**Automatic rain wiper model for classrooms**

**Who and why**
- School workshops and electronics clubs want to show how a car's wipers start by themselves in the rain.
- The product is a table-top model of a car's front, with bonnet, windscreen, mirrors and moving wipers.
- Pupils must see the whole signal path, trace the wiring and hand the rain sensor round.

**What it does**
- One drop of water on the sensor starts the wipers. They park when it is dry.
- Each wiper sweeps at least 90°, out and back within 2 s, with 5 g of water or dirt at its tip.
- It runs without a computer. One switch stops all motion.

**Fits with**
- Uno R3 controller, 68.6 × 53.4 mm, programmed over USB.
- The schools' holder for eight AA cells: 126 × 59 × 14 mm, two screw holes 91.8 mm apart.
- Supply 12 V, 3 W while wiping.

**Limits**
- Set up, without the USB cable: 350 × 250 mm of table, 210 mm high.
- Mass with cells: 600 g.

**Handling**
- A 5 N press anywhere on the bonnet must not tip it.
- A mirror takes a 2 N knock from the front.
- Pupils will carry it by the windscreen.
- A jammed wiper must not overheat anything.
- Indoor use; water dripped on bonnet and glass must stay off the electronics.
- Cells change without tools. A worn wiper or drive comes off with hand tools.

**Volume and cost**
- 50 a year.
- Materials and bought parts: about €40 each. No budget for tooling.

**Our shop**
- A small maker of teaching kits with saws, lathe, mill, router, laser cutter, sheet bender and several kinds of printer. Suppliers do moulding, casting, sheet metal, rubber, springs and circuit boards.

The designer's answer:

**Two wipers on one small windscreen**

I start with the torque. A soft lip pressing with about 0.2 N, its middle 38 mm from the axis, asks 0.2 × 38 = 8 N mm at a friction coefficient of 1. The brief's 5 g at a 57 mm tip adds 0.005 × 9.81 × 57 = 3 N mm. So each wiper needs about 11 N mm. A 9 g hobby servo stalls at 120 N mm on 4.8 V, and I count on a third of that, 40 N mm, as lasting torque.

One servo could therefore drive both wipers through a link, at 22 N mm. But the link needs a second bearing, two cranks and a rod, all made and adjusted by hand fifty times a year. A second servo is a cheap bought part and carries its arm directly. The price is that only the program keeps the arms in step.

The arms are longer than the distance between their axes, so the left one parks over the right one's hub. With level axes and the left arm parked 3° up, its centre line would pass only 41 × sin 3° = 2.1 mm above the right axis, inside the hub's 3.5 mm radius. I put the left axis 6 mm higher and park the right arm at 6°. That leaves 2.3 mm between the parked arms, and they come no closer while they sweep in step. They sweep 110° at a degree every 8 ms.

The arm is printed PETG, 3 mm thick, face down, so that bending runs along the layers. A pilot centres it in the servo horn, a fork round the horn's tip takes the torque, and the horn's own screw clamps the stack. If a finger stops the tip, the stall torque at 5 V, 125 N mm, gives 2.2 N there and up to 11.4 N at the fork, 11 mm out. The hub then holds 9.2 N, and the 4 × 3 mm neck sees 9.2 × 6 = 55 N mm, or 7 MPa.

The lip is EPDM sheet, 1 mm thick and 0.5 mm deeper than its room. It crosses from the frame's lower band onto the pane, so the two faces must be flush. A pane stuck behind the frame would leave a 2 mm step. I rebate a 3 mm acrylic pane so that its middle fills the window and its 1 mm rim is bonded behind. The 0.2 mm seam is filled with glue. A laser can't leave a clean rebate, so the pane is routed.

**A car front without tooling**

A mould costs thousands, which fifty pieces a year can't carry at €40 each. Frame, bonnet and mirrors are laser-cut from grey ABS sheet, and the thicker parts are printed in PETG. The frame is 2 mm thick, the bonnet 1.5 mm, and the window's offcut gives both mirrors. The title strip is white card.

The eight-cell holder would fit crosswise under the bonnet, but then the cells couldn't be lifted out from above, and their weight would sit only about 35 mm behind the stands' toes. Behind the screen they come out freely and become a counterweight. Cells and holder weigh 209 g, or 2.05 N, centred 62 mm back. The stands touch the table from 76 mm ahead of the screen, so a press on the front edge must reach 2.05 × 138 / 43 = 6.6 N before the model tips, even if I ignore all other weight. At a side edge, 21.5 mm outside the stands, it is 2.05 × 66 / 21.5 = 6.3 N.

Each stand is an open ring 28 mm wide with mostly 2 mm walls. A solid one would hold about 147 cm³, or 186 g, and two of those would break the mass limit. It is printed on its side, so the layers run round the ring. Holes for both hands make left and right the same part.

A printed bracket ties the stands together and carries the screen, servos, supply board and switch. The bonnet is glued on the stands, its two tabs enter slots in the frame, and a printed wedge over each tab holds it down.

Each mirror hangs on two printed stalks. A 2 N knock at its upper outer corner puts 2.7 N on the upper stalk, 23 mm from the frame's edge: 62 N mm on 3 × 3.2 mm, or 12 MPa.

**Water above, electronics below**

The bonnet falls 8° to the front, so water runs away from the screen. The servos' bosses pass through keyholes in the frame with 0.5 mm to spare all round, and water from the glass would run in there. So a 0.5 mm EPDM sheet is glued over each keyhole from the front. Its 8 mm hole clears the horn and laps (11.8 − 8) / 2 = 1.9 mm over the boss's face, which stands 0.3 mm proud of the frame and so presses on the sheet. The servo still comes out to the rear. The sheet's rim is only 1 mm wide, because the left lip parks just above the right one. What still seeps in drips behind the frame, and I stack the rear accordingly: cells up to 25 mm, supply board from 25 to 55 mm, then a small gabled roof on the bracket, then the servos. The roof is 74 mm wide over a 66 mm board and reaches past the servos' rear ends.

The sensing plate is an FR4 board with two open combs. It lies loose on the bonnet, so pupils can pick it up, and two rubber feet keep it from sliding. Its lead runs to a comparator board with a trimmer, which pulls one digital input low when the plate is wet. Controller and comparator stay on the table at the left. The controller would fit between the stands, but nobody could follow the wiring there.

**Twelve volts for five-volt servos**

The servos take 4.8 to 6 V. USB gives 0.5 A, and two jammed servos draw 1.4 A. A linear regulator would turn (12 − 5.4) × 0.56 = 3.7 W into heat, more than the brief's 3 W for everything. So the supply board carries a step-down converter to 5.4 V. Each servo has its own resettable fuse, which holds 0.3 A and trips on the 0.7 A of a jam. A diode feeds the controller at 4.7 V. The three sockets are keyed and have 2, 4 and 6 ways, so their plugs are easy to tell apart.

No cable moves with an arm. The servo leads dip before they rise to their plug, so drops fall off, and a tie on the bracket relieves the four jumpers to the controller. The switch sits in the cells' red lead, behind the screen at the right.

**Putting it together, and taking it apart**

The bracket is screwed to the stands, the servos go in from behind, and the switch snaps in. On the bench the frame gets its keyhole seals first, as their cyanoacrylate would fog the pane, then pane, title strip, stalks and mirrors. The screen is then glued to the bracket, centred by the servos' bosses. The bonnet is set down and pushed back the last 5 mm, until its tabs are in the frame, and the wedges follow. Supply board, holder, plugs, tie, controller and sensor come next, then the cells.

The arms go on last, once the program has parked the servos. The 21-tooth spline sets a horn only in 17° steps, so the park pulses are trimmed first.

To change a servo I peel off the hub's dot, undo the horn screw and two ear screws, pull off arm and horn, and draw the servo out to the rear. Both servos share one plug, so three contacts must also be released from it. A worn lip is changed together with its arm.

**Check against the brief**

- Table space and height: met, 302 × 213 mm of 350 × 250 mm and 188 mm of 210 mm.
- Mass: to be weighed with the tray. With solid prints the model comes to about 510 g, and the tray named below makes it 550 g.
- Sweep: met, 110° where 90° is asked.
- Out and back: met at the programmed pace, 2 × 110 × 8 ms = 1.8 s of the 2 s allowed.
- 5 g at the tip: met, 11 of 40 N mm. The lip's 0.2 N is an estimate to be tested.
- One drop starts it, dry parks it: to be tested with the trimmer set.
- No computer needed: met. USB is needed only to load the program.
- One switch stops all motion: met. It cuts off the cells, and the diode keeps USB power from the servos. With USB plugged in the controller stays lit.
- Signal path in view, sensor handed round: met. The boards are open to view, and the sensor pulls off its plug.
- Controller and cell holder: met, both used as they are.
- 12 V: met, 8 × 1.5 V. 3 W: missed. The rail takes 2 × 0.25 × 5.4 + 0.06 × 5.4 = 3.0 W, and the converter's loss comes on top. I ask the buyer whether 4 W will do: at a converter efficiency of only 85% the cells give 3.02 / 0.85 = 3.6 W.
- 5 N on the bonnet: met, at least 6.3 N at any edge with the cells' weight alone.
- Mirror knock: met in the stalk, 12 MPa of the 40 or so that printed PETG bears along its layers. The glue joint is to be tested.
- Carried by the screen: met in the frame, while its glue joint to the bracket is to be tested. Controller, comparator and sensor lie loose and must be carried alongside, which misses the brief. A tray fixed to the left stand must hold both boards, and the sensor on the way; it may weigh 40 g, and the glue test must include the loaded tray and the pane's rim. The cells' 2.05 N × 62 mm = 127 N mm bends two side bars, each 4.5 × 2 mm beside a peg slot, to 21 MPa even if the pane did nothing. ABS yields at about 40 MPa. The tray, with about 35 g of boards and sensor, adds 0.74 N × 62 mm = 46 N mm, all at the left, where the bar alone could yield. The bonded pane, 160 × 3 mm, takes the whole 173 N mm at under 1 MPa.
- Jammed wiper: fuses fitted, to be tested. The servos' plastic gears remain the weak link; if they strip in that test, metal-geared servos of the same size must take their place.
- Water: to be tested. The seals close the keyholes' 0.5 mm gaps and lap 1.9 mm over the bosses, but the servos themselves are unsealed, and the boards on the table have no cover, while the sensor's lead can guide drops down to the comparator. Within its 40 g the tray needs a clear cover over both boards, and it must hold the comparator's plug, which now stands on the table, high enough for the lead to dip ahead of it. Whether water creeps in along the output shaft is part of the test.
- Cells without tools, wiper and drive with hand tools: met.
- €40: not costed. The whole parts list must be priced before release, the controller first. Laser-cut sheet, prints, hobby servos and mirrors from the offcut serve it.

Three weak spots stay open. A program fault can make the arms collide, so the program must step both from one counter and, after a stop in mid-sweep, park the right arm first. The frame has just 1.6 mm between the left keyhole and the window; if that strip cracks in the glue test, the window's sill must go up. The third is that controller and comparator are held only by their leads.

**Loose boards**

The model below doesn't have the tray yet, and no kit goes to a school without it. I still have to work out how it grips the leaning comparator and the sensor, how it is fixed to the open stand, and where the jumpers then run. The question about power changes no part, but I need its answer before release too.

design.py (build123d, millimetres) builds the pieces and their assembly, and ends with product, the parts list, where each made piece names the folder of its shop programs. Its other words: bodies: what moves as one, the first standing still; joins: how the copies of a body hold; joints: a tree, each at 0 in the pose drawn; after: joints that move first; cables: drawn only; order: each copy with the way it comes from, and how far; show: about six seconds of the product at work; bends: pressed aside as the other moves; in_place: wound, tied or threaded where it sits; yearly: how many are made in a year; spec: the ratings, loads, sizes and flows of such a product; drives: what moves each axis; tools: tool points with their payload. Part 1 of 2:

FILE: design.py
"""A table-top model whose two servo wipers sweep while its sensing plate is wet."""

from math import atan, cos, degrees, radians, sin, tan

from build123d import *


# Hood and frame. The frame's front face is y = 0.
BODY_W = 175
HOOD_L, HOOD_SLOPE, HOOD_Z = 120, 8, 60  # HOOD_Z: top of the hood at the frame
HOOD_T = 1.5
HOOD_GAP = 0.25  # glue line to the frame
FRAME_H, FRAME_Z = 129.5, 58.5  # frame and hood stand on one level of the supports
SHEET_T = 2  # frame and mirrors
SIDE_BAR, TOP_BAR, SILL_Z = 7.5, 3.5, 83
SHEET_R, CORNER_R, EASE = 1, 0.5, 0.3  # corners that hands meet, other corners, small chamfers and gaps
PLAY = 0.5  # between cut or printed pieces, each of which strays by 0.2
KEY_X, KEY_W, KEY_NOSE, KEY_TOP = 62, 7, 8, 62
WINDOW_W, WINDOW_H = BODY_W - 2 * SIDE_BAR, FRAME_Z + FRAME_H - TOP_BAR - SILL_Z
PANE_W, PANE_H, PANE_T, PANE_Z = 170, 109, 3, 78.5  # its rim is rebated and bonded behind the frame, so that its face lies flush with the band
PANE_GAP = 0.2  # to the window's edge, filled with glue so that the lips run over it
PANE_NOTCH_W, PANE_NOTCH_H, PANE_NOTCH_R = 26, 3.2, 2  # clears the left servo
TITLE_L, TITLE_H, TITLE_T, TITLE_Z = 114, 15, 0.5, 173
SEAL_T, SEAL_RIM, SEAL_HOLE = 0.5, 1, 8  # soft sheet over each keyhole; the servo's boss presses on it from behind, and the horn turns clear of its hole

# Mirrors
MIRROR_W, MIRROR_H, MIRROR_GAP, MIRROR_Z = 17, 45, 6, 121.5
STALK_L, STALK_W, STALK_ZS = 17, 3, (124, 155)
STALK_T = 3.2  # deep enough for a knock on the mirror
PEG_L, PEG_W, PEG_H, PEG_PITCH = 2.5, 2, 1.7, 13
STALK_X = BODY_W / 2 + MIRROR_GAP / 2
MIRROR_X = BODY_W / 2 + MIRROR_GAP + MIRROR_W / 2

# Wiper axes (x, z), park angles above level, and the program's sweep
PIVOTS = ((-41, 75), (0, 69))
PARK = (3, 6)
SWEEP = 110

# SG90 9 g servo; its origin is the output axis on the case's top face
CASE_L, CASE_W, CASE_H, CASE_R = 22.5, 12, 22.7, 0.8
CASE_X = (CASE_L - CASE_W) / 2
CASE_SEAMS, SEAM = (6.8, 18.5), 0.3  # gear cap, middle case and bottom cover
CASE_SCREW_D, CASE_SCREW_IN, CASE_SCREW_SINK = 2, 1.7, 1
BOSS_D, BOSS_H, IDLER_D, IDLER_X = 11.8, 4, 5.6, 6
EAR_SPAN, EAR_T, EAR_DROP, EAR_PITCH, EAR_HOLE, EAR_SLIT = 32.2, 2.5, 4.3, 27.8, 2.1, 1.1
SPLINE_D, SPLINE_ROOT, SPLINE_TEETH, SPLINE_H = 4.8, 4.3, 21, 3.2
SPLINE_HOLE_L, JOURNAL_PLAY = 6, 0.08
LEAD_DROP = 20  # where the three-core lead leaves
HORN_HUB_D, HORN_H, HORN_SOCKET, HORN_WEB = 6.9, 4, 2.6, 0.8
HORN_L, HORN_ROOT_W, HORN_TIP_W, HORN_T = 14, 5.4, 3.8, 1.4
HORN_RECESS_D, HORN_HOLE, HORN_HOLE_PITCH, HORN_HOLES = 4.6, 1, 2, 5
HORN_Z = BOSS_H + SPLINE_H - HORN_SOCKET

# Wiper arm; its origin is the face that lies on the horn
ARM_REACH, ARM_T, HUB_D = 57, 3, 7
NECK_W, NECK_END = 4, 6
SHOULDER_W, SHOULDER_START, SHOULDER_END = 6.4, 9, 20
TIP_W, TIP_START, BLEND_R = 3.6, 44, 1.5
FORK_START, FORK_H, FORK_PLAY = 11, 1.6, 0.2  # takes the horn's tip
PILOT_D, PILOT_H, PILOT_CHAMFER = 4.4, 0.5, 0.2  # centres the hub in the horn's recess
HUB_FLOOR, HUB_BORE = 1.2, 4.2  # the horn screw's head bears on this floor and clamps arm and horn on the spline
CAP_D, CAP_T = 6.35, 0.2  # a 1/4 inch dot covers the screw
SLOT_X, SLOT_L, SLOT_W, SLOT_FLOOR = 38, 35, 1.2, 0.8  # holds the lip

# Wiper lip, 40 Shore A, behind the arm. Drawn straight and LIP_PRESS too deep: it lies over on band and pane
# and presses with about 0.2 N, which asks 8 N mm of the servo
LIP_L, LIP_T, LIP_PRESS = 34.5, 1, 0.5

# Supports
SUPPORT_X, SUPPORT_W, TOE_Y = 52, 28, -77
WALL, POST_T, GUSSET_Y, SUPPORT_R, PILOT_L = 2, 10, 30, 1, 8.5
PAD_H, PAD_W, PAD_BOSS_W = 9, 5, 7  # on the heels, behind the screen: three pads that carry the cell holder
RIDGE_H, RIDGE_ANGLE = 1.6, 65

# Servo bracket
BRACKET_W, BRACKET_T, BRACKET_Z, BRACKET_R = 136, 3, 22, 3
BRACKET_TOP = PANE_Z - PLAY
SEAT_T, SEAT_Z, SEAT_RIM, POCKET_PLAY, LEAD_IN = 6, 60, 2, 0.4, 0.5
BRACKET_SCREW_ZS = (29, 50)
STUD_D, STUD_T = 5.5, 7
RELIEF_L, RELIEF_H = 44, 20
ANCHOR_AT, ANCHOR_W, TUNNEL_W, TUNNEL_H = (-61, 42), 6, 3.4, 1.6  # a bridge for the tie that relieves the jumpers
TIE_W, TIE_T, TIE_HEAD = 2.5, 1, (4.6, 4.6, 3.6)
SERVO_Y = SHEET_T + SEAT_T - EAR_DROP
ROOF_W, ROOF_L, ROOF_T, ROOF_Z, ROOF_FALL = 74, 28, 1.2, 62, 4  # sheds what drips from the keyholes and servos to both sides of the supply board
SWITCH_AT, SWITCH_EAR, SWITCH_PLAY = (76, 42), (20, 28), 0.15

# On/off rocker switch for a 19 x 13 cut-out
SWITCH_BEZEL, SWITCH_BODY = (21, 15, 2), (19, 12.7, 11)
ROCKER_L, ROCKER_W, ROCKER_LOW, ROCKER_HIGH = 16.6, 10, 3, 5.1
SWITCH_TAB, SWITCH_TAB_PITCH = (0.8, 4.8, 6.1), 7
SWITCH_BARB, SWITCH_BARB_L, SWITCH_BARB_W = 0.5, 4, 5

# Thread-forming screws (thread, length, head diameter, head height) and their holes
SMALL_SCREW, SMALL_PILOT, SMALL_CLEAR = (2, 8, 3.8, 1.66), 1.6, 2.5
LARGE_SCREW, LARGE_PILOT, LARGE_CLEAR = (2.9, 9.5, 5.5, 2.41), 2.3, 3.4
HORN_SCREW_HOLE = 2.2

# Holder for eight AA cells (IEC LR6), screwed down open side up: the cells are changed in place
HOLDER_L, HOLDER_W, HOLDER_H, HOLDER_WALL, HOLDER_Y = 126, 59, 14, 1.5, 62
CELL_D, CELL_L, CELL_PITCH, CELLS = 14.3, 50.3, 15.3, 8
NIPPLE_D, NIPPLE_H, CELL_EDGE = 5.1, 1.2, 0.4
BAY_D, JAW_W, JAW_RISE = 14.6, 6, 2.8
STRAP_W, STRAP_T, BUTTON_H, RIVET_D, RIVET_HEAD_D = 7, 0.3, 0.8, 2, 3.5
COIL_BASE_D, COIL_TIP_D, COIL_WIRE = 6.8, 4.4, 0.5
CELL_Z = HOLDER_WALL + CELL_D / 2
CELL_XS = [(k - (CELLS - 1) / 2) * CELL_PITCH for k in range(CELLS)]
HOLDER_HOLE_X = 3 * CELL_PITCH
HOLDER_ROOM = HOLDER_W - 2 * HOLDER_WALL
COIL_L = HOLDER_ROOM - CELL_L - BUTTON_H

# 2.54 mm headers and jumper housings
PITCH, PIN, PIN_L, PIN_TAIL, PIN_HOLE = 2.54, 0.64, 6, 3, 1
ANGLE_SET = 1.5  # from an angled header's holes to its body
HOUSING_W, HOUSING_L = 2.5, 14
GRIP, CRIMP_L, LATCH_WINDOW = 0.03, 3, (0.6, 1.4, 2.5)  # GRIP: by which a contact closes on its pin
WIRE_D, SERVO_WIRE_D, USB_D = 1.4, 1.2, 4
XH_PITCH, XH_END, XH_W, XH_H, XH_WALL, XH_FLOOR, XH_PIN_L, XH_PLUG_H = 2.5, 2.45, 5.75, 7, 0.8, 2, 4, 7.5  # JST XH
BOARD_T = 1.6

# Sensing plate: its place on the hood, and its header on the underside
PLATE_L, PLATE_W, PLATE_HOLE, PLATE_HOLE_IN = 52, 35, 3, 2.7
PLATE_AT, PLATE_TURN = (22, -64.5), -31
PLATE_HEADER_X = -PLATE_L / 2 + 4
FOOT_D, FOOT_TIP_D, FOOT_H, FOOT_X, FOOT_PITCH = 6, 5, 1, 19, 18  # two rubber feet keep it from sliding down the wet hood
FOOT_TOE_X = FOOT_X + FOOT_TIP_D / 2
PLATE_TILT = degrees(atan((PITCH - FOOT_H) / (FOOT_TOE_X - PLATE_HEADER_X + ANGLE_SET)))

# Comparator board: its plug stands on the table and its right edge leans on the controller's front header
COMPARATOR_L, COMPARATOR_W, COMPARATOR_HEADER_X = 32, 15, 12.5
LEAN_X, LEAN_TURN, LEAN_RISE, LEAN_ROLL = 56.5, 78, 23, 18  # along the controller, and angles to it

# Supply board on the back of the bracket
SUPPLY_L, SUPPLY_W, SUPPLY_R, SUPPLY_HOLE_IN, SUPPLY_Z = 66, 30, 2, 3.5, 40
SUPPLY_HOLE_PITCH = (SUPPLY_L - 2 * SUPPLY_HOLE_IN, SUPPLY_W - 2 * SUPPLY_HOLE_IN)
SUPPLY_SOCKETS = {"Battery": (2, (-28, 0)), "Servo": (6, (18.5, 0)), "Control": (4, (29, 0))}  # ways and place; keyed, and no two alike

# Arduino Uno R3; its origin is the board's corner at the barrel jack
UNO_OUTLINE = ((0, 0), (66, 0), (66, 2.5), (68.6, 5.1), (68.6, 37.9), (66, 40.5), (66, 51.9), (64.5, 53.4), (0, 53.4))
UNO_HOLE, UNO_PIN_TAIL = 3.2, 2
UNO_AT, UNO_TURN = (-178, 30), 10
UNO_HOLES = ((14, 2.5), (66, 7.6), (66, 35.6), (15.2, 50.8))
UNO_FRONT_Y, UNO_REAR_Y, UNO_HEADER_H = 2.54, 50.8, 8.5
UNO_HEADERS = ((27.94, UNO_FRONT_Y, 8), (50.8, UNO_FRONT_Y, 6), (18.8, UNO_REAR_Y, 10), (45.72, UNO_REAR_Y, 8))
UNO_PINS = {"5V": (0, 4), "GND": (0, 5), "D10": (2, 7), "D9": (2, 8), "D7": (3, 0)}  # header, pin
UNO_CHIPS = ((46, 18, 7, 7, 1.2), (20, 35, 10, 4, 1.6), (7, 18, 3.5, 6.5, 1.7), (23, 16, 4, 2.6, 2), (7, 26, 4.6, 3.2, 1))  # x, y, length, width, height; the larger parts only
UNO_ICSP, UNO_JACK, UNO_RESET = (64.9, 28), (-1.8, 7.6), (6, 49)
JACK_L, JACK_W, JACK_H, JACK_FACE, JACK_AXIS, JACK_BORE, JACK_PIN, JACK_DEPTH = 14, 9, 11, 3.5, 6.5, 6.2, 2, 10  # for a 5.5 x 2.1 plug
CAN_D, CAN_H, CRYSTAL, LAMP, RESET_BODY, RESET_KNOB = 6.3, 5.6, (11, 4.5, 3.5), (2, 1.25, 0.9), (6, 6, 3), (1.7, 4.3)
UNO_CAPACITORS, UNO_CRYSTALS, UNO_LAMPS = ((18, 8), (25, 8)), ((19, 27), (39, 29)), ((29, 38), (29, 21))
USB_AT, USB_L, USB_W, USB_H = (-6.2, 38.1), 16.2, 12, 11  # USB type B socket
USB_NOSE_W, USB_NOSE_H, USB_NOSE_KEY, USB_NOSE_IN, USB_NOSE_OUT = 8, 7.3, 1.3, 8.5, 3
USB_GRIP_L, USB_GRIP_R, USB_RELIEF_L, USB_RELIEF_D, USB_RIBS = 24, 2.5, 10, 6.8, 4
USB_A_L, USB_A_SHELL, USB_A_WALL = 12, (12, 4.5), 0.3  # USB type A plug
USB_A_AT, USB_A_TURN, USB_A_H = (-265, -15), -65, 8

LOW = (Align.CENTER, Align.CENTER, Align.MIN)
HIGH = (Align.CENTER, Align.CENTER, Align.MAX)
FROM_X = (Align.MIN, Align.CENTER)
FROM_Y = (Align.CENTER, Align.MIN)


def hood_top(y):
    return HOOD_Z + (y + HOOD_GAP) * tan(radians(HOOD_SLOPE))


def hood_underside(y):
    return hood_top(y) - HOOD_T / cos(radians(HOOD_SLOPE))


def make_hood():
    with BuildPart() as hood:
        with BuildSketch() as outline:
            Rectangle(BODY_W, HOOD_L, align=(Align.CENTER, Align.MAX))
            fillet(outline.vertices(), SHEET_R)
            with GridLocations(2 * KEY_X, 0, 2, 1):
                Rectangle(KEY_W, SHEET_T - HOOD_GAP, align=FROM_Y)  # tabs into the frame
        extrude(amount=HOOD_T)
    return hood.part


def make_frame():
    with BuildPart() as frame:
        with BuildSketch():
            RectangleRounded(BODY_W, FRAME_H, SHEET_R, align=FROM_Y)
            with Locations((0, SILL_Z - FRAME_Z)):
                RectangleRounded(WINDOW_W, WINDOW_H, SHEET_R, align=FROM_Y, mode=Mode.SUBTRACT)
            for x, z in PIVOTS:  # keyholes for the servos' bosses
                with Locations((x, z - FRAME_Z)):
                    Circle(BOSS_D / 2 + PLAY, mode=Mode.SUBTRACT)
                    SlotCenterPoint((IDLER_X / 2, 0), (IDLER_X, 0), IDLER_D + 2 * PLAY, mode=Mode.SUBTRACT)
            with GridLocations(2 * KEY_X, 0, 2, 1):
                Rectangle(KEY_W + PLAY, KEY_TOP - FRAME_Z, align=FROM_Y, mode=Mode.SUBTRACT)
            with Locations(*[(side * (STALK_X - PEG_PITCH / 2), z - FRAME_Z) for side in (-1, 1) for z in STALK_ZS]):
                Rectangle(PEG_L + PLAY, PEG_W + PLAY, mode=Mode.SUBTRACT)  # for the stalks' pegs
        extrude(amount=SHEET_T)
    return frame.part


def make_pane():
    """z = 0 is the wiped face."""
    with BuildPart() as pane:
        with BuildSketch(Plane.XY.offset(-PANE_T)) as rim:
            Rectangle(PANE_W, PANE_H, align=FROM_Y)
            with Locations((PIVOTS[0][0] + CASE_X, 0)):
                Rectangle(PANE_NOTCH_W, PANE_NOTCH_H, align=FROM_Y, mode=Mode.SUBTRACT)
            lower, _, upper = rim.vertices().group_by(Axis.Y)
            fillet(lower + upper, SHEET_R)
            fillet(rim.vertices().filter_by(lambda v: abs(v.Y - PANE_NOTCH_H) < EASE), PANE_NOTCH_R)
        extrude(amount=PANE_T - SHEET_T)
        with BuildSketch():  # fills the window
            with Locations((0, SILL_Z - PANE_Z + PANE_GAP)):
                RectangleRounded(WINDOW_W - 2 * PANE_GAP, WINDOW_H - 2 * PANE_GAP, SHEET_R, align=FROM_Y)
        extrude(amount=-SHEET_T)
        chamfer(pane.edges().group_by(Axis.Z)[-1], EASE)
    return pane.part


def make_keyhole_seal():
    """Its origin is the wiper's axis on the frame's front face."""
    with BuildPart() as seal:
        with BuildSketch():
            Circle(BOSS_D / 2 + PLAY + SEAL_RIM)
            SlotCenterPoint((IDLER_X / 2, 0), (IDLER_X, 0), IDLER_D + 2 * (PLAY + SEAL_RIM))
            Circle(SEAL_HOLE / 2, mode=Mode.SUBTRACT)
        extrude(amount=SEAL_T)
    return seal.part


def make_title_strip():
    with BuildPart() as strip:
        with BuildSketch():
            Rectangle(TITLE_L, TITLE_H)
        extrude(amount=TITLE_T)
    return strip.part


def make_mirror():
    with BuildPart() as mirror_plate:
        with BuildSketch():
            RectangleRounded(MIRROR_W, MIRROR_H, SHEET_R, align=FROM_Y)
            with Locations(*[(STALK_X + PEG_PITCH / 2 - MIRROR_X, z - MIRROR_Z) for z in STALK_ZS]):
                Rectangle(PEG_L + PLAY, PEG_W + PLAY, mode=Mode.SUBTRACT)  # for the stalks' pegs
        extrude(amount=SHEET_T)
    return mirror_plate.part


def make_mirror_stalk():
    with BuildPart() as stalk:
        with BuildSketch():
            RectangleRounded(STALK_L, STALK_W, CORNER_R)
        extrude(amount=STALK_T)
        with BuildSketch():
            with GridLocations(PEG_PITCH, 0, 2, 1):
                Rectangle(PEG_L, PEG_W)
        extrude(amount=-PEG_H)
        chamfer(stalk.edges().group_by(Axis.Z)[0], EASE)
    return stalk.part


def make_hood_key():
    """A wedge, pushed into the frame's slot until it holds the hood down on the support."""
    tail = 2 * SHEET_T
    with BuildPart() as key:
        with BuildSketch(Plane.YZ):
            Polygon((-KEY_NOSE, 0), (-KEY_NOSE, hood_top(-KEY_NOSE) - KEY_TOP), (tail, hood_top(tail) - KEY_TOP), (tail, 0), align=None)
        extrude(amount=KEY_W / 2, both=True)
        chamfer(key.edges().filter_by(Axis.Z), LEAD_IN)
    return key.part


def make_support():
    """An open stand: the hood lies on its top bar, the bracket is screwed to its post and the cell holder to its heel."""
    back, ledge = SHEET_T, SHEET_T + BRACKET_T + PLAY
    front, post = TOE_Y + WALL, SHEET_T - POST_T
    bed_w = HOLDER_W + 2 * (PLAY + WALL)
    pocket_l = (bed_w - PAD_BOSS_W) / 2 - PAD_W
    heel = HOLDER_Y + bed_w / 2
    with BuildPart() as support:
        with BuildSketch(Plane.YZ) as side:
            Polygon((TOE_Y, 0), (heel, 0), (heel, PAD_H), (GUSSET_Y, PAD_H), (ledge, BRACKET_Z), (back, BRACKET_Z), (back, FRAME_Z), (0, FRAME_Z), (TOE_Y, hood_underside(TOE_Y)), align=None)
            fillet(side.vertices().group_by(Axis.X)[0] + side.vertices().group_by(Axis.Y)[0].sort_by(Axis.X)[-1:], SUPPORT_R)
            with BuildSketch(mode=Mode.SUBTRACT) as openings:
                Polygon((front, WALL), (post, WALL), (post, hood_underside(post) - WALL), (front, hood_underside(front) - WALL), align=None)
                Polygon((post + WALL, WALL), (GUSSET_Y, WALL), (GUSSET_Y, PAD_H - WALL), (ledge, BRACKET_Z - WALL), (post + WALL, BRACKET_Z - WALL), align=None)
                fillet(openings.vertices(), SUPPORT_R)
            with Locations((HOLDER_Y, WALL)):  # pockets that leave two pads and the boss for the holder's screw
                with GridLocations(pocket_l + PAD_BOSS_W, 0, 2, 1):
                    RectangleRounded(pocket_l, PAD_H, SUPPORT_R, align=FROM_Y, mode=Mode.SUBTRACT)
            with Locations((HOLDER_Y, PAD_H)):  # ridges that lead the holder onto its pads
                with GridLocations(bed_w - WALL, 0, 2, 1):
                    Trapezoid(WALL, RIDGE_H, RIDGE_ANGLE, align=FROM_Y)
        extrude(amount=SUPPORT_W / 2, both=True)
        with Locations(*[Location((0, back, z), (-90, 0, 0)) for z in BRACKET_SCREW_ZS]):
            CounterSinkHole(LARGE_PILOT / 2, LARGE_CLEAR / 2, PILOT_L, 90)
        with Locations(*[(hand * (SUPPORT_X - HOLDER_HOLE_X), HOLDER_Y, PAD_H) for hand in (-1, 1)]):  # one for each hand
            CounterSinkHole(LARGE_PILOT / 2, LARGE_CLEAR / 2, PAD_H, 90)
    return support.part


def make_servo_bracket():
    """Ties the supports together and carries frame, servos, supply board and switch. Seen from the front, heights from the table"""
    seat_from = PIVOTS[0][0] + CASE_X - EAR_SPAN / 2 - SEAT_RIM
    seat_to = PIVOTS[1][0] + CASE_X + EAR_SPAN / 2 + SEAT_RIM
    cases = [(x + CASE_X, z) for x, z in PIVOTS]
    with BuildPart() as bracket:
        with BuildSketch():
            with Locations((0, BRACKET_Z)):
                RectangleRounded(BRACKET_W, BRACKET_TOP - BRACKET_Z, BRACKET_R, align=FROM_Y)
            with Locations((SWITCH_AT[0] + SWITCH_EAR[0] / 2, SWITCH_AT[1])):  # ear for the switch, beside the right support
                RectangleRounded(SWITCH_EAR[0] + BRACKET_R, SWITCH_EAR[1], BRACKET_R, align=(Align.MAX, Align.CENTER))
            with Locations(SWITCH_AT):
                Rectangle(SWITCH_BODY[1] + 2 * SWITCH_PLAY, SWITCH_BODY[0] + 2 * SWITCH_PLAY, mode=Mode.SUBTRACT)
            with Locations((0, SUPPLY_Z)):
                RectangleRounded(RELIEF_L, RELIEF_H, BRACKET_R, mode=Mode.SUBTRACT)
            with Locations(*[(side * KEY_X, KEY_TOP + PLAY) for side in (-1, 1)]):  # room for the keys' tails
                Rectangle(KEY_W + 2 * PLAY, KEY_TOP - HOOD_Z + 2 * PLAY, align=(Align.CENTER, Align.MAX), mode=Mode.SUBTRACT)
            with Locations(*[(side * SUPPORT_X, z) for side in (-1, 1) for z in BRACKET_SCREW_ZS]):
                Circle(LARGE_CLEAR / 2, mode=Mode.SUBTRACT)
        extrude(amount=-BRACKET_T)
        with BuildSketch():  # seat for the servos' ears
            with Locations((seat_from, SEAT_Z)):
                RectangleRounded(seat_to - seat_from, BRACKET_TOP - SEAT_Z, SEAT_RIM, align=(Align.MIN, Align.MIN))
        extrude(amount=-SEAT_T)
        with BuildSketch():  # studs for the supply board
            with Locations((0, SUPPLY_Z)):
                with GridLocations(*SUPPLY_HOLE_PITCH, 2, 2):
                    Circle(STUD_D / 2)
        extrude(amount=-STUD_T)
        with BuildSketch():  # roof over the supply board
            gable = [(-ROOF_W / 2, ROOF_Z - ROOF_FALL), (0, ROOF_Z), (ROOF_W / 2, ROOF_Z - ROOF_FALL)]
            Polygon(*[(x, z - ROOF_T) for x, z in gable], *reversed(gable), align=None)
        extrude(amount=-ROOF_L)
        with Locations((*ANCHOR_AT, -BRACKET_T)):
            Box(TUNNEL_W + 2 * WALL, ANCHOR_W, TUNNEL_H + WALL, align=HIGH)
            Box(TUNNEL_W, ANCHOR_W, TUNNEL_H, align=HIGH, mode=Mode.SUBTRACT)
        with BuildSketch():
            with Locations(*cases):
                Rectangle(CASE_L + 2 * POCKET_PLAY, CASE_W + 2 * POCKET_PLAY)
        extrude(amount=-SEAT_T, mode=Mode.SUBTRACT)
        with BuildSketch(Plane.XY.offset(-SEAT_T)):
            with Locations(*cases):
                Rectangle(CASE_L + 2 * (POCKET_PLAY + LEAD_IN), CASE_W + 2 * (POCKET_PLAY + LEAD_IN))
        extrude(amount=LEAD_IN, taper=45, mode=Mode.SUBTRACT)
        with BuildSketch():
            with Locations(*cases):
                with GridLocations(EAR_PITCH, 0, 2, 1):
                    Circle(SMALL_PILOT / 2)
            with Locations((0, SUPPLY_Z)):
                with GridLocations(*SUPPLY_HOLE_PITCH, 2, 2):
                    Circle(SMALL_PILOT / 2)
        extrude(amount=-STUD_T, mode=Mode.SUBTRACT)
    return bracket.part


def horn_outline(play=0):
    root, tip = HORN_ROOT_W / 2 + play, HORN_TIP_W / 2 + play
    with BuildSketch() as outline:
        Polygon((0, -root), (HORN_L, -tip), (HORN_L, tip), (0, root), align=None)
        with Locations((HORN_L, 0)):
            Circle(tip)
    return outline.sketch


def make_wiper_arm():
    stations = ((0, NECK_W), (NECK_END, NECK_W), (SHOULDER_START, SHOULDER_W), (SHOULDER_END, SHOULDER_W), (TIP_START, TIP_W), (ARM_REACH, TIP_W))
    with BuildPart() as arm:
        with BuildSketch() as outline:
            Polygon(*[(r, -w / 2) for r, w in stations], *[(r, w / 2) for r, w in reversed(stations)], align=None)
            Circle(HUB_D / 2)
            fillet(outline.vertices().filter_by_position(Axis.X, 0, TIP_START), BLEND_R)
            fillet(outline.vertices().group_by(Axis.X)[-1], SHEET_R)
        extrude(amount=ARM_T)
        with BuildSketch():  # fork round the horn's tip, which carries the torque, and from there on the lip's holder
            add(outline.sketch)
            with Locations((FORK_START, 0)):
                Rectangle(ARM_REACH - FORK_START, 2 * SHOULDER_W, align=FROM_X, mode=Mode.INTERSECT)
        extrude(amount=-FORK_H)
        extrude(horn_outline(FORK_PLAY), amount=-FORK_H, mode=Mode.SUBTRACT)
        with BuildSketch(Plane.YZ.offset(SLOT_X)):  # slot with a flared mouth
            side = [(SLOT_W / 2, SLOT_FLOOR), (SLOT_W / 2, EASE - FORK_H), (SLOT_W / 2 + EASE, -FORK_H)]
            Polygon(*[(-y, z) for y, z in side], *reversed(side), align=None)
        extrude(amount=SLOT_L / 2, both=True, mode=Mode.SUBTRACT)
        chamfer(arm.edges().group_by(Axis.Z)[-1], EASE)
        with BuildSketch(Plane.XZ) as pilot:
            Rectangle(PILOT_D / 2, PILOT_H, align=(Align.MIN, Align.MAX))
            chamfer(pilot.vertices().group_by(Axis.X)[-1].sort_by(Axis.Y)[0], PILOT_CHAMFER)
        revolve(axis=Axis.Z)
        with Locations((0, 0, ARM_T)):
            CounterBoreHole(HORN_SCREW_HOLE / 2, HUB_BORE / 2, ARM_T - HUB_FLOOR)
    return arm.part


def make_wiper_lip():
    """y = 0 is the edge that stands on the floor of the arm's slot"""
    with BuildPart() as lip:
        with BuildSketch():
            RectangleRounded(LIP_L, SLOT_FLOOR + HORN_Z + HORN_H - SERVO_Y + LIP_PRESS, CORNER_R, align=(Align.CENTER, Align.MAX))
        extrude(amount=LIP_T)
    return lip.part


def board_holes(ways, at, pitch=PITCH):
    """The holes of a header whose row runs along y."""
    return [(at[0], at[1] + (k - (ways - 1) / 2) * pitch) for k in range(ways)]


def make_sensing_plate():
    with BuildPart() as plate:
        with BuildSketch():
            RectangleRounded(PLATE_L, PLATE_W, CORNER_R)
            with GridLocations(PLATE_L - 2 * PLATE_HOLE_IN, PLATE_W - 2 * PLATE_HOLE_IN, 2, 2):
                Circle(PLATE_HOLE / 2, mode=Mode.SUBTRACT)
            with Locations(*board_holes(2, (PLATE_HEADER_X, 0))):
                Circle(PIN_HOLE / 2, mode=Mode.SUBTRACT)
        extrude(amount=BOARD_T)
    return plate.part


def make_comparator_board():
    with BuildPart() as board:
        with BuildSketch():
            RectangleRounded(COMPARATOR_L, COMPARATOR_W, CORNER_R)
            with Locations(*board_holes(2, (-COMPARATOR_HEADER_X, 0)), *board_holes(4, (COMPARATOR_HEADER_X, 0))):
                Circle(PIN_HOLE / 2, mode=Mode.SUBTRACT)
        extrude(amount=BOARD_T)
    return board.part


def make_supply_board():
    with BuildPart() as board:
        with BuildSketch():
            RectangleRounded(SUPPLY_L, SUPPLY_W, SUPPLY_R)
            with GridLocations(*SUPPLY_HOLE_PITCH, 2, 2):
                Circle(SMALL_CLEAR / 2, mode=Mode.SUBTRACT)
            with Locations(*[hole for ways, at in SUPPLY_SOCKETS.values() for hole in board_holes(ways, at, XH_PITCH)]):
                Circle(PIN_HOLE / 2, mode=Mode.SUBTRACT)
        extrude(amount=BOARD_T)
    return board.part


# ---- Bought parts


def make_servo_case():
    with BuildPart() as case:
        with BuildSketch():
            with Locations((CASE_X, 0)):
                RectangleRounded(CASE_L, CASE_W, CASE_R)
        extrude(amount=-CASE_H)
        with BuildSketch():
            Circle(BOSS_D / 2)
            SlotCenterPoint((IDLER_X / 2, 0), (IDLER_X, 0), IDLER_D)
        extrude(amount=BOSS_H)
        chamfer(case.edges().group_by(Axis.Z)[-1], SEAM)
        with BuildSketch(*[Plane.XY.offset(-drop) for drop in CASE_SEAMS]):
            with Locations((CASE_X, 0)):
                Rectangle(CASE_L, CASE_W)
                RectangleRounded(CASE_L - SEAM, CASE_W - SEAM, CASE_R, mode=Mode.SUBTRACT)
        extrude(amount=-SEAM, mode=Mode.SUBTRACT)
        with BuildSketch(Plane.XY.offset(-EAR_DROP)):
            with Locations((CASE_X, 0)):
                RectangleRounded(EAR_SPAN, CASE_W, CASE_R)
                with GridLocations(EAR_PITCH, 0, 2, 1):
                    Circle(EAR_HOLE / 2, mode=Mode.SUBTRACT)
                with GridLocations(EAR_SPAN, 0, 2, 1):
                    Rectangle(EAR_SPAN - EAR_PITCH, EAR_SLIT, mode=Mode.SUBTRACT)
        extrude(amount=-EAR_T)
        with Locations((CASE_X, 0, -CASE_H)):  # the four case screws, sunk in the bottom cover
            with GridLocations(CASE_L - 2 * CASE_SCREW_IN, CASE_W - 2 * CASE_SCREW_IN, 2, 2):
                Cylinder((CASE_SCREW_D + SEAM) / 2, CASE_SCREW_SINK, align=LOW, mode=Mode.SUBTRACT)
                with Locations((0, 0, SEAM)):
                    Cylinder(CASE_SCREW_D / 2, CASE_SCREW_SINK, align=LOW)
                    for turn in (0, 90):
                        Box(CASE_SCREW_D - 2 * SEAM, SEAM, SEAM, (0, 0, turn), LOW, Mode.SUBTRACT)
        with Locations((-CASE_W / 2, 0, -LEAD_DROP)):  # mouth of the lead
            Box(2 * SERVO_WIRE_D, 3 * SERVO_WIRE_D + SEAM, SERVO_WIRE_D + SEAM, mode=Mode.SUBTRACT)
        Cylinder((SPLINE_D + JOURNAL_PLAY) / 2, BOSS_H, align=LOW, mode=Mode.SUBTRACT)
    return case.part


def spline_outline():
    corners = [Vector((SPLINE_ROOT if k % 2 else SPLINE_D) / 2, 0).rotate(Axis.Z, k * 180 / SPLINE_TEETH) for k in range(2 * SPLINE_TEETH)]
    with BuildSketch() as outline:
        Polygon(*corners, align=None)
    return outline.sketch


def make_servo_output():
    with BuildPart() as output:
        extrude(spline_outline(), amount=BOSS_H + SPLINE_H)
        Cylinder(SPLINE_D / 2, BOSS_H, align=LOW)
        with Locations((0, 0, BOSS_H + SPLINE_H)):
            Hole(SMALL_PILOT / 2, SPLINE_HOLE_L)
    return output.part


def make_horn():
    with BuildPart() as horn:
        Cylinder(HORN_HUB_D / 2, HORN_H, align=LOW)
        extrude(Pos(0, 0, HORN_H) * horn_outline(), amount=-HORN_T)
        extrude(spline_outline(), amount=HORN_SOCKET, mode=Mode.SUBTRACT)
        with Locations((0, 0, HORN_H)):
            CounterBoreHole(HORN_SCREW_HOLE / 2, HORN_RECESS_D / 2, HORN_H - HORN_SOCKET - HORN_WEB)
            with Locations(*[(HORN_L - k * HORN_HOLE_PITCH, 0) for k in range(HORN_HOLES)]):
                Hole(HORN_HOLE / 2)
    return horn.part


def make_hub_cap():
    with BuildPart() as cap:
        Cylinder(CAP_D / 2, CAP_T, align=LOW)
    return cap.part


def make_foot():
    with BuildPart() as foot:
        Cone(FOOT_TIP_D / 2, FOOT_D / 2, FOOT_H, align=HIGH)
    return foot.part


def make_cable_tie():
    """Drawn tight round the bracket's bridge and the jumpers; z = 0 is the bridge's underside."""
    loop_h = WALL + WIRE_D
    with BuildPart() as tie:
        with BuildSketch(Plane.YZ):
            with Locations((0, loop_h / 2)):
                RectangleRounded(ANCHOR_W + 2 * TIE_T, loop_h + 2 * TIE_T, TIE_T)
                Rectangle(ANCHOR_W, loop_h, mode=Mode.SUBTRACT)
        extrude(amount=TIE_W / 2, both=True)
        with Locations((0, ANCHOR_W / 2, loop_h)):
            Box(*TIE_HEAD, align=LOW)
    return tie.part


def make_screw(d, length, head_d, head_h):
    """A pointed pan head screw with a cross recess."""
    point, tip = 0.8 * d, 0.1 * d
    with BuildPart() as screw:
        with BuildSketch(Plane.XZ) as section:
            Polygon((0, -length), (tip, -length), (d / 2, point - length), (d / 2, 0), (head_d / 2, 0), (head_d / 2, head_h), (0, head_h), align=None)
            fillet(section.vertices().group_by(Axis.Y)[-1].sort_by(Axis.X)[-1], 0.5 * head_h)
        revolve(axis=Axis.Z)
        with Locations((0, 0, head_h)):
            Box(0.5 * head_d, 0.12 * head_d, head_h / 2, align=HIGH, mode=Mode.SUBTRACT)
            Box(0.12 * head_d, 0.5 * head_d, head_h / 2, align=HIGH, mode=Mode.SUBTRACT)
    return screw.part


def make_cell():
    with BuildPart() as cell:
        Cylinder(CELL_D / 2, CELL_L - NIPPLE_H, align=LOW)
        chamfer(cell.edges().filter_by(GeomType.CIRCLE), CELL_EDGE)
        Cylinder(NIPPLE_D / 2, CELL_L, align=LOW)
    return cell.part


def make_cell_holder():
    bay_z = HOLDER_WALL + BAY_D / 2
    with BuildPart() as holder:
        with BuildSketch():
            RectangleRounded(HOLDER_L, HOLDER_W, HOLDER_WALL)
        extrude(amount=HOLDER_H)
        with BuildSketch(Plane.XY.offset(HOLDER_WALL)):
            Rectangle(HOLDER_L - 2 * HOLDER_WALL, HOLDER_ROOM)
        extrude(amount=HOLDER_H, mode=Mode.SUBTRACT)
        with BuildSketch(*[Plane.XZ.offset(side * HOLDER_ROOM / 4) for side in (-1, 1)]):  # jaws that reach past the cells' middles
            Rectangle(HOLDER_L, bay_z + JAW_RISE, align=FROM_Y)
            with Locations(*[(x, bay_z) for x in CELL_XS]):
                Circle(BAY_D / 2, mode=Mode.SUBTRACT)
        extrude(amount=JAW_W / 2, both=True)
        with BuildSketch(Plane.XZ):  # for the contacts' rivets
            with Locations(*[(x, CELL_Z) for x in CELL_XS]):
                Circle(RIVET_D / 2)
        extrude(amount=HOLDER_W / 2, both=True, mode=Mode.SUBTRACT)
        with GridLocations(2 * HOLDER_HOLE_X, 0, 2, 1):
            Hole(LARGE_CLEAR / 2)
    return holder.part


def make_holder_contact(coil=True, button=True):
    """Riveted to the end wall, facing +z: a conical spring for a cell's base, a button for its neighbour's cap, or both on one strap."""
    rivets = [(k * CELL_PITCH, 0) for k in range(coil + button)]
    with BuildPart() as contact:
        with BuildSketch():
            if coil and button:
                SlotCenterPoint((CELL_PITCH / 2, 0), (0, 0), STRAP_W)
            else:
                Circle(STRAP_W / 2)
        extrude(amount=STRAP_T)
        with Locations(*rivets):
            Cylinder(RIVET_D / 2, HOLDER_WALL, align=HIGH)
            with Locations((0, 0, -HOLDER_WALL)):
                Cylinder(RIVET_HEAD_D / 2, STRAP_T, align=HIGH)
        if coil:
            with BuildSketch(Plane.XZ):
                Polygon((COIL_BASE_D / 2 - COIL_WIRE, 0), (COIL_BASE_D / 2, 0), (COIL_TIP_D / 2, COIL_L), (COIL_TIP_D / 2 - COIL_WIRE, COIL_L), align=None)
            revolve(axis=Axis.Z)
        if button:
            with Locations(rivets[-1]):
                Cylinder(NIPPLE_D / 2, BUTTON_H, align=LOW)
    return contact.part


def make_switch():
    """z = 0 is the panel's face; two sprung barbs catch behind the panel."""
    body_l, _, body_h = SWITCH_BODY
    with BuildPart() as switch:
        Box(*SWITCH_BEZEL, align=LOW)
        Box(*SWITCH_BODY, align=HIGH)
        with BuildSketch(Plane.XZ):
            Polygon((-ROCKER_L / 2, 0), (ROCKER_L / 2, 0), (ROCKER_L / 2, ROCKER_HIGH), (-ROCKER_L / 2, ROCKER_LOW), align=None)
        extrude(amount=ROCKER_W / 2, both=True)
        with BuildSketch(Plane.XZ):
            Polygon((body_l / 2, -BRACKET_T), (body_l / 2, -BRACKET_T - SWITCH_BARB_L), (body_l / 2 + SWITCH_BARB, -BRACKET_T), align=None)
            mirror(about=Plane.YZ)
        extrude(amount=SWITCH_BARB_W / 2, both=True)
        with Locations((0, 0, -body_h)):
            with GridLocations(SWITCH_TAB_PITCH, 0, 2, 1):
                Box(*SWITCH_TAB, align=HIGH)
    return switch.part


def make_angled_header(ways):
    """Its pins point along +x."""
    low, high, tip = (PITCH - PIN) / 2, (PITCH + PIN) / 2, ANGLE_SET + PITCH + PIN_L
    with BuildPart() as header:
        with Locations((ANGLE_SET + PITCH / 2, 0)):
            Box(PITCH, ways * PITCH, PITCH, align=LOW)
        with BuildSketch(*[Plane.XZ.offset(y) for _, y in board_holes(ways, (0, 0))]):
            Polygon((-PIN / 2, -PIN_TAIL), (PIN / 2, -PIN_TAIL), (PIN / 2, low), (tip, low), (tip, high), (-PIN / 2, high), align=None)
        extrude(amount=PIN / 2, both=True)
    return header.part


def make_housing(ways, male=False):
    """Crimp housing; its mouth is z = 0 and its wires leave at the top."""
    with BuildPart() as housing:
        with BuildSketch():
            Rectangle(HOUSING_W, HOUSING_W + (ways - 1) * PITCH)
        extrude(amount=HOUSING_L)
        with GridLocations(0, PITCH, 1, ways):
            if male:
                Box(PIN, PIN, PIN_L, align=HIGH)
            else:
                Box(PIN - GRIP, PIN - GRIP, HOUSING_L / 2, align=LOW, mode=Mode.SUBTRACT)
            with Locations((0, 0, HOUSING_L)):
                Cylinder((WIRE_D + EASE) / 2, CRIMP_L, align=HIGH, mode=Mode.SUBTRACT)
            with Locations((-HOUSING_W / 2, 0, HOUSING_L / 2)):
                Box(*LATCH_WINDOW, mode=Mode.SUBTRACT)
    return housing.part


def xh_plug_outline(ways):
    with BuildSketch() as outline:
        Rectangle(XH_W - 2 * XH_WALL, (ways - 1) * XH_PITCH + 2 * (XH_END - XH_WALL))
        with Locations((XH_W / 2 - XH_WALL, 0)):  # key
            Rectangle(XH_WALL, XH_PITCH, align=FROM_X)
    return outline.sketch


def make_xh_socket(ways):
    with BuildPart() as socket:
        Box(XH_W, (ways - 1) * XH_PITCH + 2 * XH_END, XH_H, align=LOW)
        extrude(Pos(0, 0, XH_FLOOR) * xh_plug_outline(ways), amount=XH_H, mode=Mode.SUBTRACT)
        with Locations((0, 0, -PIN_TAIL)):
            with GridLocations(0, XH_PITCH, 1, ways):
                Box(PIN, PIN, PIN_TAIL + XH_FLOOR + XH_PIN_L, align=LOW)
    return socket.part


def make_xh_plug(ways):
    with BuildPart() as plug:
        extrude(xh_plug_outline(ways), amount=XH_PLUG_H)
        chamfer(plug.edges().group_by(Axis.Z)[0], EASE)
        with GridLocations(0, XH_PITCH, 1, ways):
            Box(PIN - GRIP, PIN - GRIP, XH_PIN_L + EASE, align=LOW, mode=Mode.SUBTRACT)
            with Locations((0, 0, XH_PLUG_H)):
                Cylinder((WIRE_D + EASE) / 2, CRIMP_L, align=HIGH, mode=Mode.SUBTRACT)
    return plug.part


def uno_pin(header, pin):
    x, y, _ = UNO_HEADERS[header]
    return x + pin * PITCH, y


def make_controller():
    """The board with its black parts; z = 0 is its top face."""
    pins = [uno_pin(header, pin) for header, (_, _, ways) in enumerate(UNO_HEADERS) for pin in range(ways)]
    with BuildPart() as board:
        with BuildSketch():
            Polygon(*UNO_OUTLINE, align=None)
            with Locations(*UNO_HOLES):
                Circle(UNO_HOLE / 2, mode=Mode.SUBTRACT)
        extrude(amount=-BOARD_T)
        with BuildSketch():
            for x, y, ways in UNO_HEADERS:
                with Locations((x - PITCH / 2, y)):
                    Rectangle(ways * PITCH, HOUSING_W, align=FROM_X)
        extrude(amount=UNO_HEADER_H)
        with BuildSketch(Plane.XY.offset(UNO_HEADER_H)):
            with Locations(*pins):
                Rectangle(PIN - GRIP, PIN - GRIP)
        extrude(amount=-PIN_L - EASE, mode=Mode.SUBTRACT)
        with BuildSketch(Plane.XY.offset(-BOARD_T)):  # solder tails, on which it stands
            with Locations(*pins, (UNO_JACK[0] + JACK_L / 2, UNO_JACK[1]), (USB_AT[0] + USB_L / 2, USB_AT[1])):
                Rectangle(PIN_HOLE, PIN_HOLE)
        extrude(amount=-UNO_PIN_TAIL)
        for x, y, length, width, height in UNO_CHIPS:
            with Locations((x, y)):
                Box(length, width, height, align=LOW)
        with Locations(UNO_ICSP):
            Box(2 * PITCH, 3 * PITCH, PITCH, align=LOW)
            with GridLocations(PITCH, PITCH, 2, 3):
                Box(PIN, PIN, PITCH + PIN_L, align=LOW)
        with Locations(UNO_JACK):
            Box(JACK_L, JACK_W, JACK_AXIS, align=(*FROM_X, Align.MIN))
            Box(JACK_FACE, JACK_W, JACK_H, align=(*FROM_X, Align.MIN))
            with Locations(Location((0, 0, JACK_AXIS), (0, 90, 0))):
                Cylinder(JACK_W / 2 - EASE, JACK_L, align=LOW)
                Cylinder(JACK_BORE / 2, JACK_DEPTH, align=LOW, mode=Mode.SUBTRACT)
                Cylinder(JACK_PIN / 2, JACK_DEPTH, align=LOW)
    return board.part


def usb_nose(grip=0):
    with BuildSketch(Plane.YZ) as outline:
        Rectangle(USB_NOSE_W - grip, USB_NOSE_H - grip)
        chamfer(outline.vertices().group_by(Axis.Y)[-1], USB_NOSE_KEY)
    return outline.sketch


def make_usb_socket():
    """Its origin is the middle of its mouth."""
    with BuildPart() as socket:
        Box(USB_L, USB_W, USB_H, align=(Align.MIN, Align.CENTER, Align.CENTER))
        fillet(socket.edges().filter_by(Axis.X).group_by(Axis.Z)[-1], CORNER_R)
        extrude(usb_nose(GRIP), amount=USB_NOSE_IN, mode=Mode.SUBTRACT)
    return socket.part


def make_capacitor():
    with BuildPart() as can:
        Cylinder(CAN_D / 2, CAN_H, align=LOW)
        fillet(can.edges().group_by(Axis.Z)[-1], CORNER_R)
    return can.part


def make_crystal():
    with BuildPart() as can:
        with BuildSketch():
            SlotOverall(*CRYSTAL[:2])
        extrude(amount=CRYSTAL[2])
        fillet(can.edges().group_by(Axis.Z)[-1], CORNER_R)
    return can.part


def make_lamp():
    with BuildPart() as lamp:
        Box(*LAMP, align=LOW)
    return lamp.part


def make_reset_button():
    with BuildPart() as button:
        Box(*RESET_BODY, align=LOW)
        Cylinder(*RESET_KNOB, align=LOW)
    return button.part


def make_usb_shell():
    with BuildPart() as shell:
        extrude(usb_nose(), amount=USB_NOSE_IN)
        extrude(usb_nose(), amount=-USB_NOSE_OUT)
    return shell.part


def make_usb_grip(width, height):
    """The moulded grip of a USB plug; the cable leaves toward -x."""
    with BuildPart() as grip:
        with BuildSketch(Plane.YZ):
            RectangleRounded(width, height, USB_GRIP_R)
        extrude(amount=-USB_GRIP_L)
        chamfer(grip.edges().group_by(Axis.X)[0], CORNER_R)
        with Locations(Location((-USB_GRIP_L, 0, 0), (0, -90, 0))):  # ribbed strain relief
            Cone(USB_RELIEF_D / 2 - EASE, USB_D / 2 + EASE, USB_RELIEF_L, align=LOW)
            with Locations(*[(0, 0, k * USB_RELIEF_L / USB_RIBS) for k in range(USB_RIBS)]):
                Cylinder(USB_RELIEF_D / 2, USB_RELIEF_L / USB_RIBS / 2, align=LOW)
            with Locations((0, 0, USB_RELIEF_L)):
                Cylinder(USB_D / 2, CRIMP_L, align=HIGH, mode=Mode.SUBTRACT)
    return grip.part


def make_usb_a_shell():
    width, height = USB_A_SHELL
    with BuildPart() as shell:
        with BuildSketch(Plane.YZ):
            RectangleRounded(width, height, CORNER_R)
            Rectangle(width - 2 * USB_A_WALL, height / 2 - USB_A_WALL, align=FROM_Y, mode=Mode.SUBTRACT)
        extrude(amount=USB_A_L)
    return shell.part


# ---- Places

UPRIGHT = Rot(90, 0, 0)  # a flat piece stood up, its top face toward the viewer
TURNED = Rot(0, 0, 180)
FLIPPED = Rot(0, 180, 0)
ON_HOOD = Pos(0, -HOOD_GAP, HOOD_Z) * Rot(HOOD_SLOPE, 0, 0)
BEHIND_FRAME = Pos(0, SHEET_T, 0) * UPRIGHT
SERVOS = [Pos(x, SERVO_Y, z) * UPRIGHT for x, z in PIVOTS]
OUTPUTS = [servo * Rot(0, 0, angle) for servo, angle in zip(SERVOS, PARK)]
ARMS = [output * Pos(0, 0, HORN_Z + HORN_H) for output in OUTPUTS]
HOLDER = Pos(0, HOLDER_Y, PAD_H) * TURNED
SWITCH = BEHIND_FRAME * Pos(*SWITCH_AT, -BRACKET_T) * FLIPPED * Rot(0, 0, 90)
TIE = BEHIND_FRAME * Pos(*ANCHOR_AT, -BRACKET_T - TUNNEL_H) * FLIPPED
PLATE = ON_HOOD * Pos(*PLATE_AT) * Rot(0, 0, PLATE_TURN) * Pos(FOOT_TOE_X, 0) * Rot(0, PLATE_TILT, 0) * Pos(-FOOT_TOE_X, 0, FOOT_H)
SUPPLY = Pos(0, SHEET_T + STUD_T, SUPPLY_Z) * UPRIGHT * FLIPPED
UNO = Pos(*UNO_AT, UNO_PIN_TAIL + BOARD_T) * Rot(0, 0, UNO_TURN)
USB = UNO * Pos(*USB_AT, USB_H / 2)
USB_A = Pos(*USB_A_AT, USB_A_H / 2) * Rot(0, 0, USB_A_TURN)
LEANING = UNO * Pos(LEAN_X, UNO_FRONT_Y - HOUSING_W / 2, UNO_HEADER_H) * Rot(0, 0, LEAN_TURN) * Rot(0, -LEAN_RISE, 0) * Rot(LEAN_ROLL, 0, 0) * Pos(0, COMPARATOR_W / 2)
PLUG_CORNER = Pos(-COMPARATOR_HEADER_X - ANGLE_SET - PITCH - HOUSING_L, -(HOUSING_W + PITCH) / 2, BOARD_T + (PITCH - HOUSING_W) / 2)
COMPARATOR = LEANING * Pos(-(LEANING * PLUG_CORNER).position.Z / sin(radians(LEAN_RISE)), 0)

ON_ANGLED_PINS = Pos(ANGLE_SET + PITCH, 0, PITCH / 2) * Rot(0, 90, 0)
PLATE_HEADER = PLATE * Pos(PLATE_HEADER_X, 0) * FLIPPED
INPUT_HEADER = COMPARATOR * Pos(-COMPARATOR_HEADER_X, 0, BOARD_T) * TURNED
OUTPUT_HEADER = COMPARATOR * Pos(COMPARATOR_HEADER_X, 0, BOARD_T)
SOCKETS = {name: SUPPLY * Pos(*at, BOARD_T) for name, (_, at) in SUPPLY_SOCKETS.items()}
PLUGS = {name: socket * Pos(0, 0, XH_FLOOR) for name, socket in SOCKETS.items()}
SENSOR_PLUGS = [PLATE_HEADER * ON_ANGLED_PINS, INPUT_HEADER * ON_ANGLED_PINS]
UNO_PLUGS = {name: UNO * Pos(*uno_pin(*pin), UNO_HEADER_H) * Rot(0, 0, 90) for name, pin in UNO_PINS.items()}
ICSP_SOCKETS = {name: UNO * Pos(*UNO_ICSP) * Pos(PITCH / 2, row * PITCH, PITCH) * TURNED for name, row in (("5V", 1), ("GND", -1))}
COMPARATOR_SOCKETS = {name: OUTPUT_HEADER * Pos(*at) * ON_ANGLED_PINS for name, at in zip(("DO", "GND", "VCC"), board_holes(4, (0, 0))[1:])}


def end_wall(k, lead_side):
    """On one of the holder's long walls, facing cell k, with x toward cell k + 1."""
    return HOLDER * Pos(CELL_XS[k], HOLDER_ROOM / 2 * (1 if lead_side else -1), CELL_Z) * Rot(90 if lead_side else -90, 0, 0)

if __name__ == "__main__":
    support, mirror_plate, stalk, key, arm = make_support(), make_mirror(), make_mirror_stalk(), make_hood_key(), make_wiper_arm()
    case, output, horn, cell, link = make_servo_case(), make_servo_output(), make_horn(), make_cell(), make_holder_contact()
    small_screw, large_screw = make_screw(*SMALL_SCREW), make_screw(*LARGE_SCREW)
    lip, hub_cap, foot, sensor_header = make_wiper_lip(), make_hub_cap(), make_foot(), make_angled_header(2)
    keyhole_seal = make_keyhole_seal()
    jumper_plug, jumper_socket, sensor_plug = make_housing(1, male=True), make_housing(1), make_housing(2)
    xh_sockets, xh_plugs = ({name: make(ways) for name, (ways, _) in SUPPLY_SOCKETS.items()} for make in (make_xh_socket, make_xh_plug))
    capacitor, crystal, lamp = make_capacitor(), make_crystal(), make_lamp()
    assembly = Compound(children=[
        *[Pos(side * SUPPORT_X, 0, 0) * support for side in (-1, 1)],  # Support
        BEHIND_FRAME * make_servo_bracket(),  # Servo bracket-1
        *[BEHIND_FRAME * Pos(side * SUPPORT_X, z, -BRACKET_T) * FLIPPED * large_screw for side in (-1, 1) for z in BRACKET_SCREW_ZS],  # Bracket screw
        BEHIND_FRAME * Pos(0, FRAME_Z) * make_frame(),  # Frame-1
        ON_HOOD * Pos(0, 0, -HOOD_T) * make_hood(),  # Hood-1
        *[Pos(side * KEY_X, 0, KEY_TOP) * key for side in (-1, 1)],  # Hood key
        BEHIND_FRAME * Pos(0, PANE_Z, SHEET_T) * make_pane(),  # Pane-1
        *[BEHIND_FRAME * Pos(x, z, SHEET_T) * keyhole_seal for x, z in PIVOTS],  # Keyhole seal
        BEHIND_FRAME * Pos(0, TITLE_Z, SHEET_T) * make_title_strip(),  # Title strip-1
        BEHIND_FRAME * Pos(-MIRROR_X, MIRROR_Z, SHEET_T) * FLIPPED * mirror_plate,  # Mirror-1
        BEHIND_FRAME * Pos(MIRROR_X, MIRROR_Z) * mirror_plate,  # Mirror-2
        *[BEHIND_FRAME * Pos(side * STALK_X, z, SHEET_T) * stalk for side in (-1, 1) for z in STALK_ZS],  # Mirror stalk
        *[place * case for place in SERVOS],  # Servo case
        *[place * output for place in OUTPUTS],  # Servo output
        *[place * Pos(CASE_X + end * EAR_PITCH / 2, 0, -EAR_DROP - EAR_T) * FLIPPED * small_screw for place in SERVOS for end in (-1, 1)],  # Servo screw
        *[place * Pos(0, 0, HORN_Z) * horn for place in OUTPUTS],  # Horn
        *[place * Pos(0, 0, HUB_FLOOR) * small_screw for place in ARMS],  # Horn screw
        *[place * arm for place in ARMS],  # Wiper arm
        *[place * Pos(SLOT_X, LIP_T / 2, SLOT_FLOOR) * UPRIGHT * lip for place in ARMS],  # Wiper lip
        *[place * Pos(0, 0, ARM_T) * hub_cap for place in ARMS],  # Hub cap
        HOLDER * make_cell_holder(),  # Cell holder-1
        *[HOLDER * Pos(side * HOLDER_HOLE_X, 0, HOLDER_WALL) * large_screw for side in (-1, 1)],  # Holder screw
        *[end_wall(k, k % 2) * link for k in range(CELLS - 1)],  # Holder link
        end_wall(0, True) * make_holder_contact(coil=False),  # Holder plus contact-1
        end_wall(CELLS - 1, True) * make_holder_contact(button=False),  # Holder minus spring-1
        *[end_wall(k, k % 2) * Pos(0, 0, COIL_L) * cell for k in range(CELLS)],  # Cell
        SUPPLY * make_supply_board(),  # Supply board-1
        *[SUPPLY * Pos(0, 0, BOARD_T) * at * small_screw for at in GridLocations(*SUPPLY_HOLE_PITCH, 2, 2)],  # Board screw
        SOCKETS["Battery"] * xh_sockets["Battery"],  # Battery socket-1
        SOCKETS["Servo"] * xh_sockets["Servo"],  # Servo socket-1
        SOCKETS["Control"] * xh_sockets["Control"],  # Control socket-1
        PLUGS["Battery"] * xh_plugs["Battery"],  # Battery plug-1
        PLUGS["Servo"] * xh_plugs["Servo"],  # Servo plug-1
        PLUGS["Control"] * xh_plugs["Control"],  # Control plug-1
        SWITCH * make_switch(),  # Power switch-1
        TIE * make_cable_tie(),  # Cable tie-1
        PLATE * make_sensing_plate(),  # Sensing plate-1
        *[PLATE * Pos(FOOT_X, side * FOOT_PITCH / 2) * foot for side in (-1, 1)],  # Plate foot
        COMPARATOR * make_comparator_board(),  # Comparator board-1
        *[place * sensor_header for place in (PLATE_HEADER, INPUT_HEADER)],  # Sensor header
        OUTPUT_HEADER * make_angled_header(4),  # Output header-1
        *[place * sensor_plug for place in SENSOR_PLUGS],  # Sensor plug
        *[place * jumper_socket for place in (*COMPARATOR_SOCKETS.values(), *ICSP_SOCKETS.values())],  # Jumper socket
        *[place * jumper_plug for place in UNO_PLUGS.values()],  # Jumper plug
        UNO * make_controller(),  # Controller-1
        USB * make_usb_socket(),  # Controller USB socket-1
        *[UNO * Pos(*at) * capacitor for at in UNO_CAPACITORS],  # Controller capacitor
        *[UNO * Pos(*at) * crystal for at in UNO_CRYSTALS],  # Controller crystal
        *[UNO * Pos(*at) * lamp for at in UNO_LAMPS],  # Controller lamp
        UNO * Pos(*UNO_RESET) * make_reset_button(),  # Controller reset button-1
        USB * make_usb_shell(),  # USB B shell-1
        USB * Pos(-USB_NOSE_OUT, 0) * make_usb_grip(USB_W, USB_H),  # USB B plug-1
        USB_A * make_usb_a_shell(),  # USB A shell-1
        USB_A * make_usb_grip(2 * USB_A_H, USB_A_H),  # USB A plug-1
    ])


# ---- Cables

FRONT, REAR, LEFT, RIGHT, ABOVE = [0, -1, 0], [0, 1, 0], [-1, 0, 0], [1, 0, 0], [0, 0, 1]


def spot(place, x=0, y=0, z=0):
    return [round(v, 3) for v in (place * Pos(x, y, z)).position]


def heading(place, x=0, y=0, z=0):
    return [round(v, 4) for v in (place * Pos(x, y, z)).position - place.position]


def leaving(plug, y=0, length=HOUSING_L):
    return spot(plug, 0, y, length), heading(plug, z=1)


def entering(plug, y=0, length=HOUSING_L):
    return spot(plug, 0, y, length), heading(plug, z=-1)


def wire(colour, *way, d=WIRE_D):
    return {"d": d, "finish": f"{colour} plastic", "through": [["body", list(at), list(direction)] for at, direction in way]}


def beside(way, step):
    """The way of one core of a ribbon: each point has the direction in which the cores lie side by side."""
    return [([round(v, 3) for v in Vector(at) + Vector(across).normalized() * step], direction) for at, direction, across in way]


def into(name, way):
    """The end of a core in a plug of the supply board; its ways count upward."""
    return entering(PLUGS[name], (way - (SUPPLY_SOCKETS[name][0] - 1) / 2) * XH_PITCH, XH_PLUG_H)


def tied(name):
    """The last stretch of a jumper: behind the frame, under the tie, and round into the control plug."""
    way = CONTROL_CORES.index(name)
    return [*beside(TIED_WAY, (way - (len(CONTROL_CORES) - 1) / 2) * ANCHOR_W / len(CONTROL_CORES)), into("Control", way)]


def switch_tab(side, way):
    return spot(SWITCH, side * SWITCH_TAB_PITCH / 2, 0, -SWITCH_BODY[2] - SWITCH_TAB[2]), way


CONTROL_CORES = ("GND", "5V", "LEFT", "RIGHT")
WHITE, PALE, BLUE, GREY, ORANGE, BROWN, RED, BLACK = "#e6e4de", "#c9c8dc", "#3f62a8", "#8c90ad", "#e08a4c", "#5a3420", "#c0281e", "#1c1c1c"
PLATE_LEAD_WAY = [((-26, -40, 62.5), (-1, -0.15, 0.25), (0, 1, 0)), ((-50, -52.5, 61.5), (-1, -0.7, -0.15), (-0.5, 1, 0)), ((-72, -71, 56.5), (-1, -0.75, -0.25), (-0.6, 1, 0)),
                  ((-90, -78, 50), (-1, 0.2, -0.55), (0.3, 1, 0)), ((-103, -54, 32), (-0.45, 1, -0.75), (1, 0.5, 0)), ((-120, -21, 10), (-0.55, 1, -0.65), (1, 0.5, 0)),
                  ((-129, -3, 1.2), (-0.25, 1, -0.1), (1, 0.2, -0.2))]
TIED_WAY = [((-83, 28, 41), (0.5, -1, 0), ABOVE), *[(spot(TIE, end * TIE_W, z=WALL + WIRE_D / 2), RIGHT, ABOVE) for end in (1, -1)],
            ((-46, 20, 41), (0.2, 1, -0.1), ABOVE), ((-37.5, 30, 39), (1, 0, 0), ABOVE)]
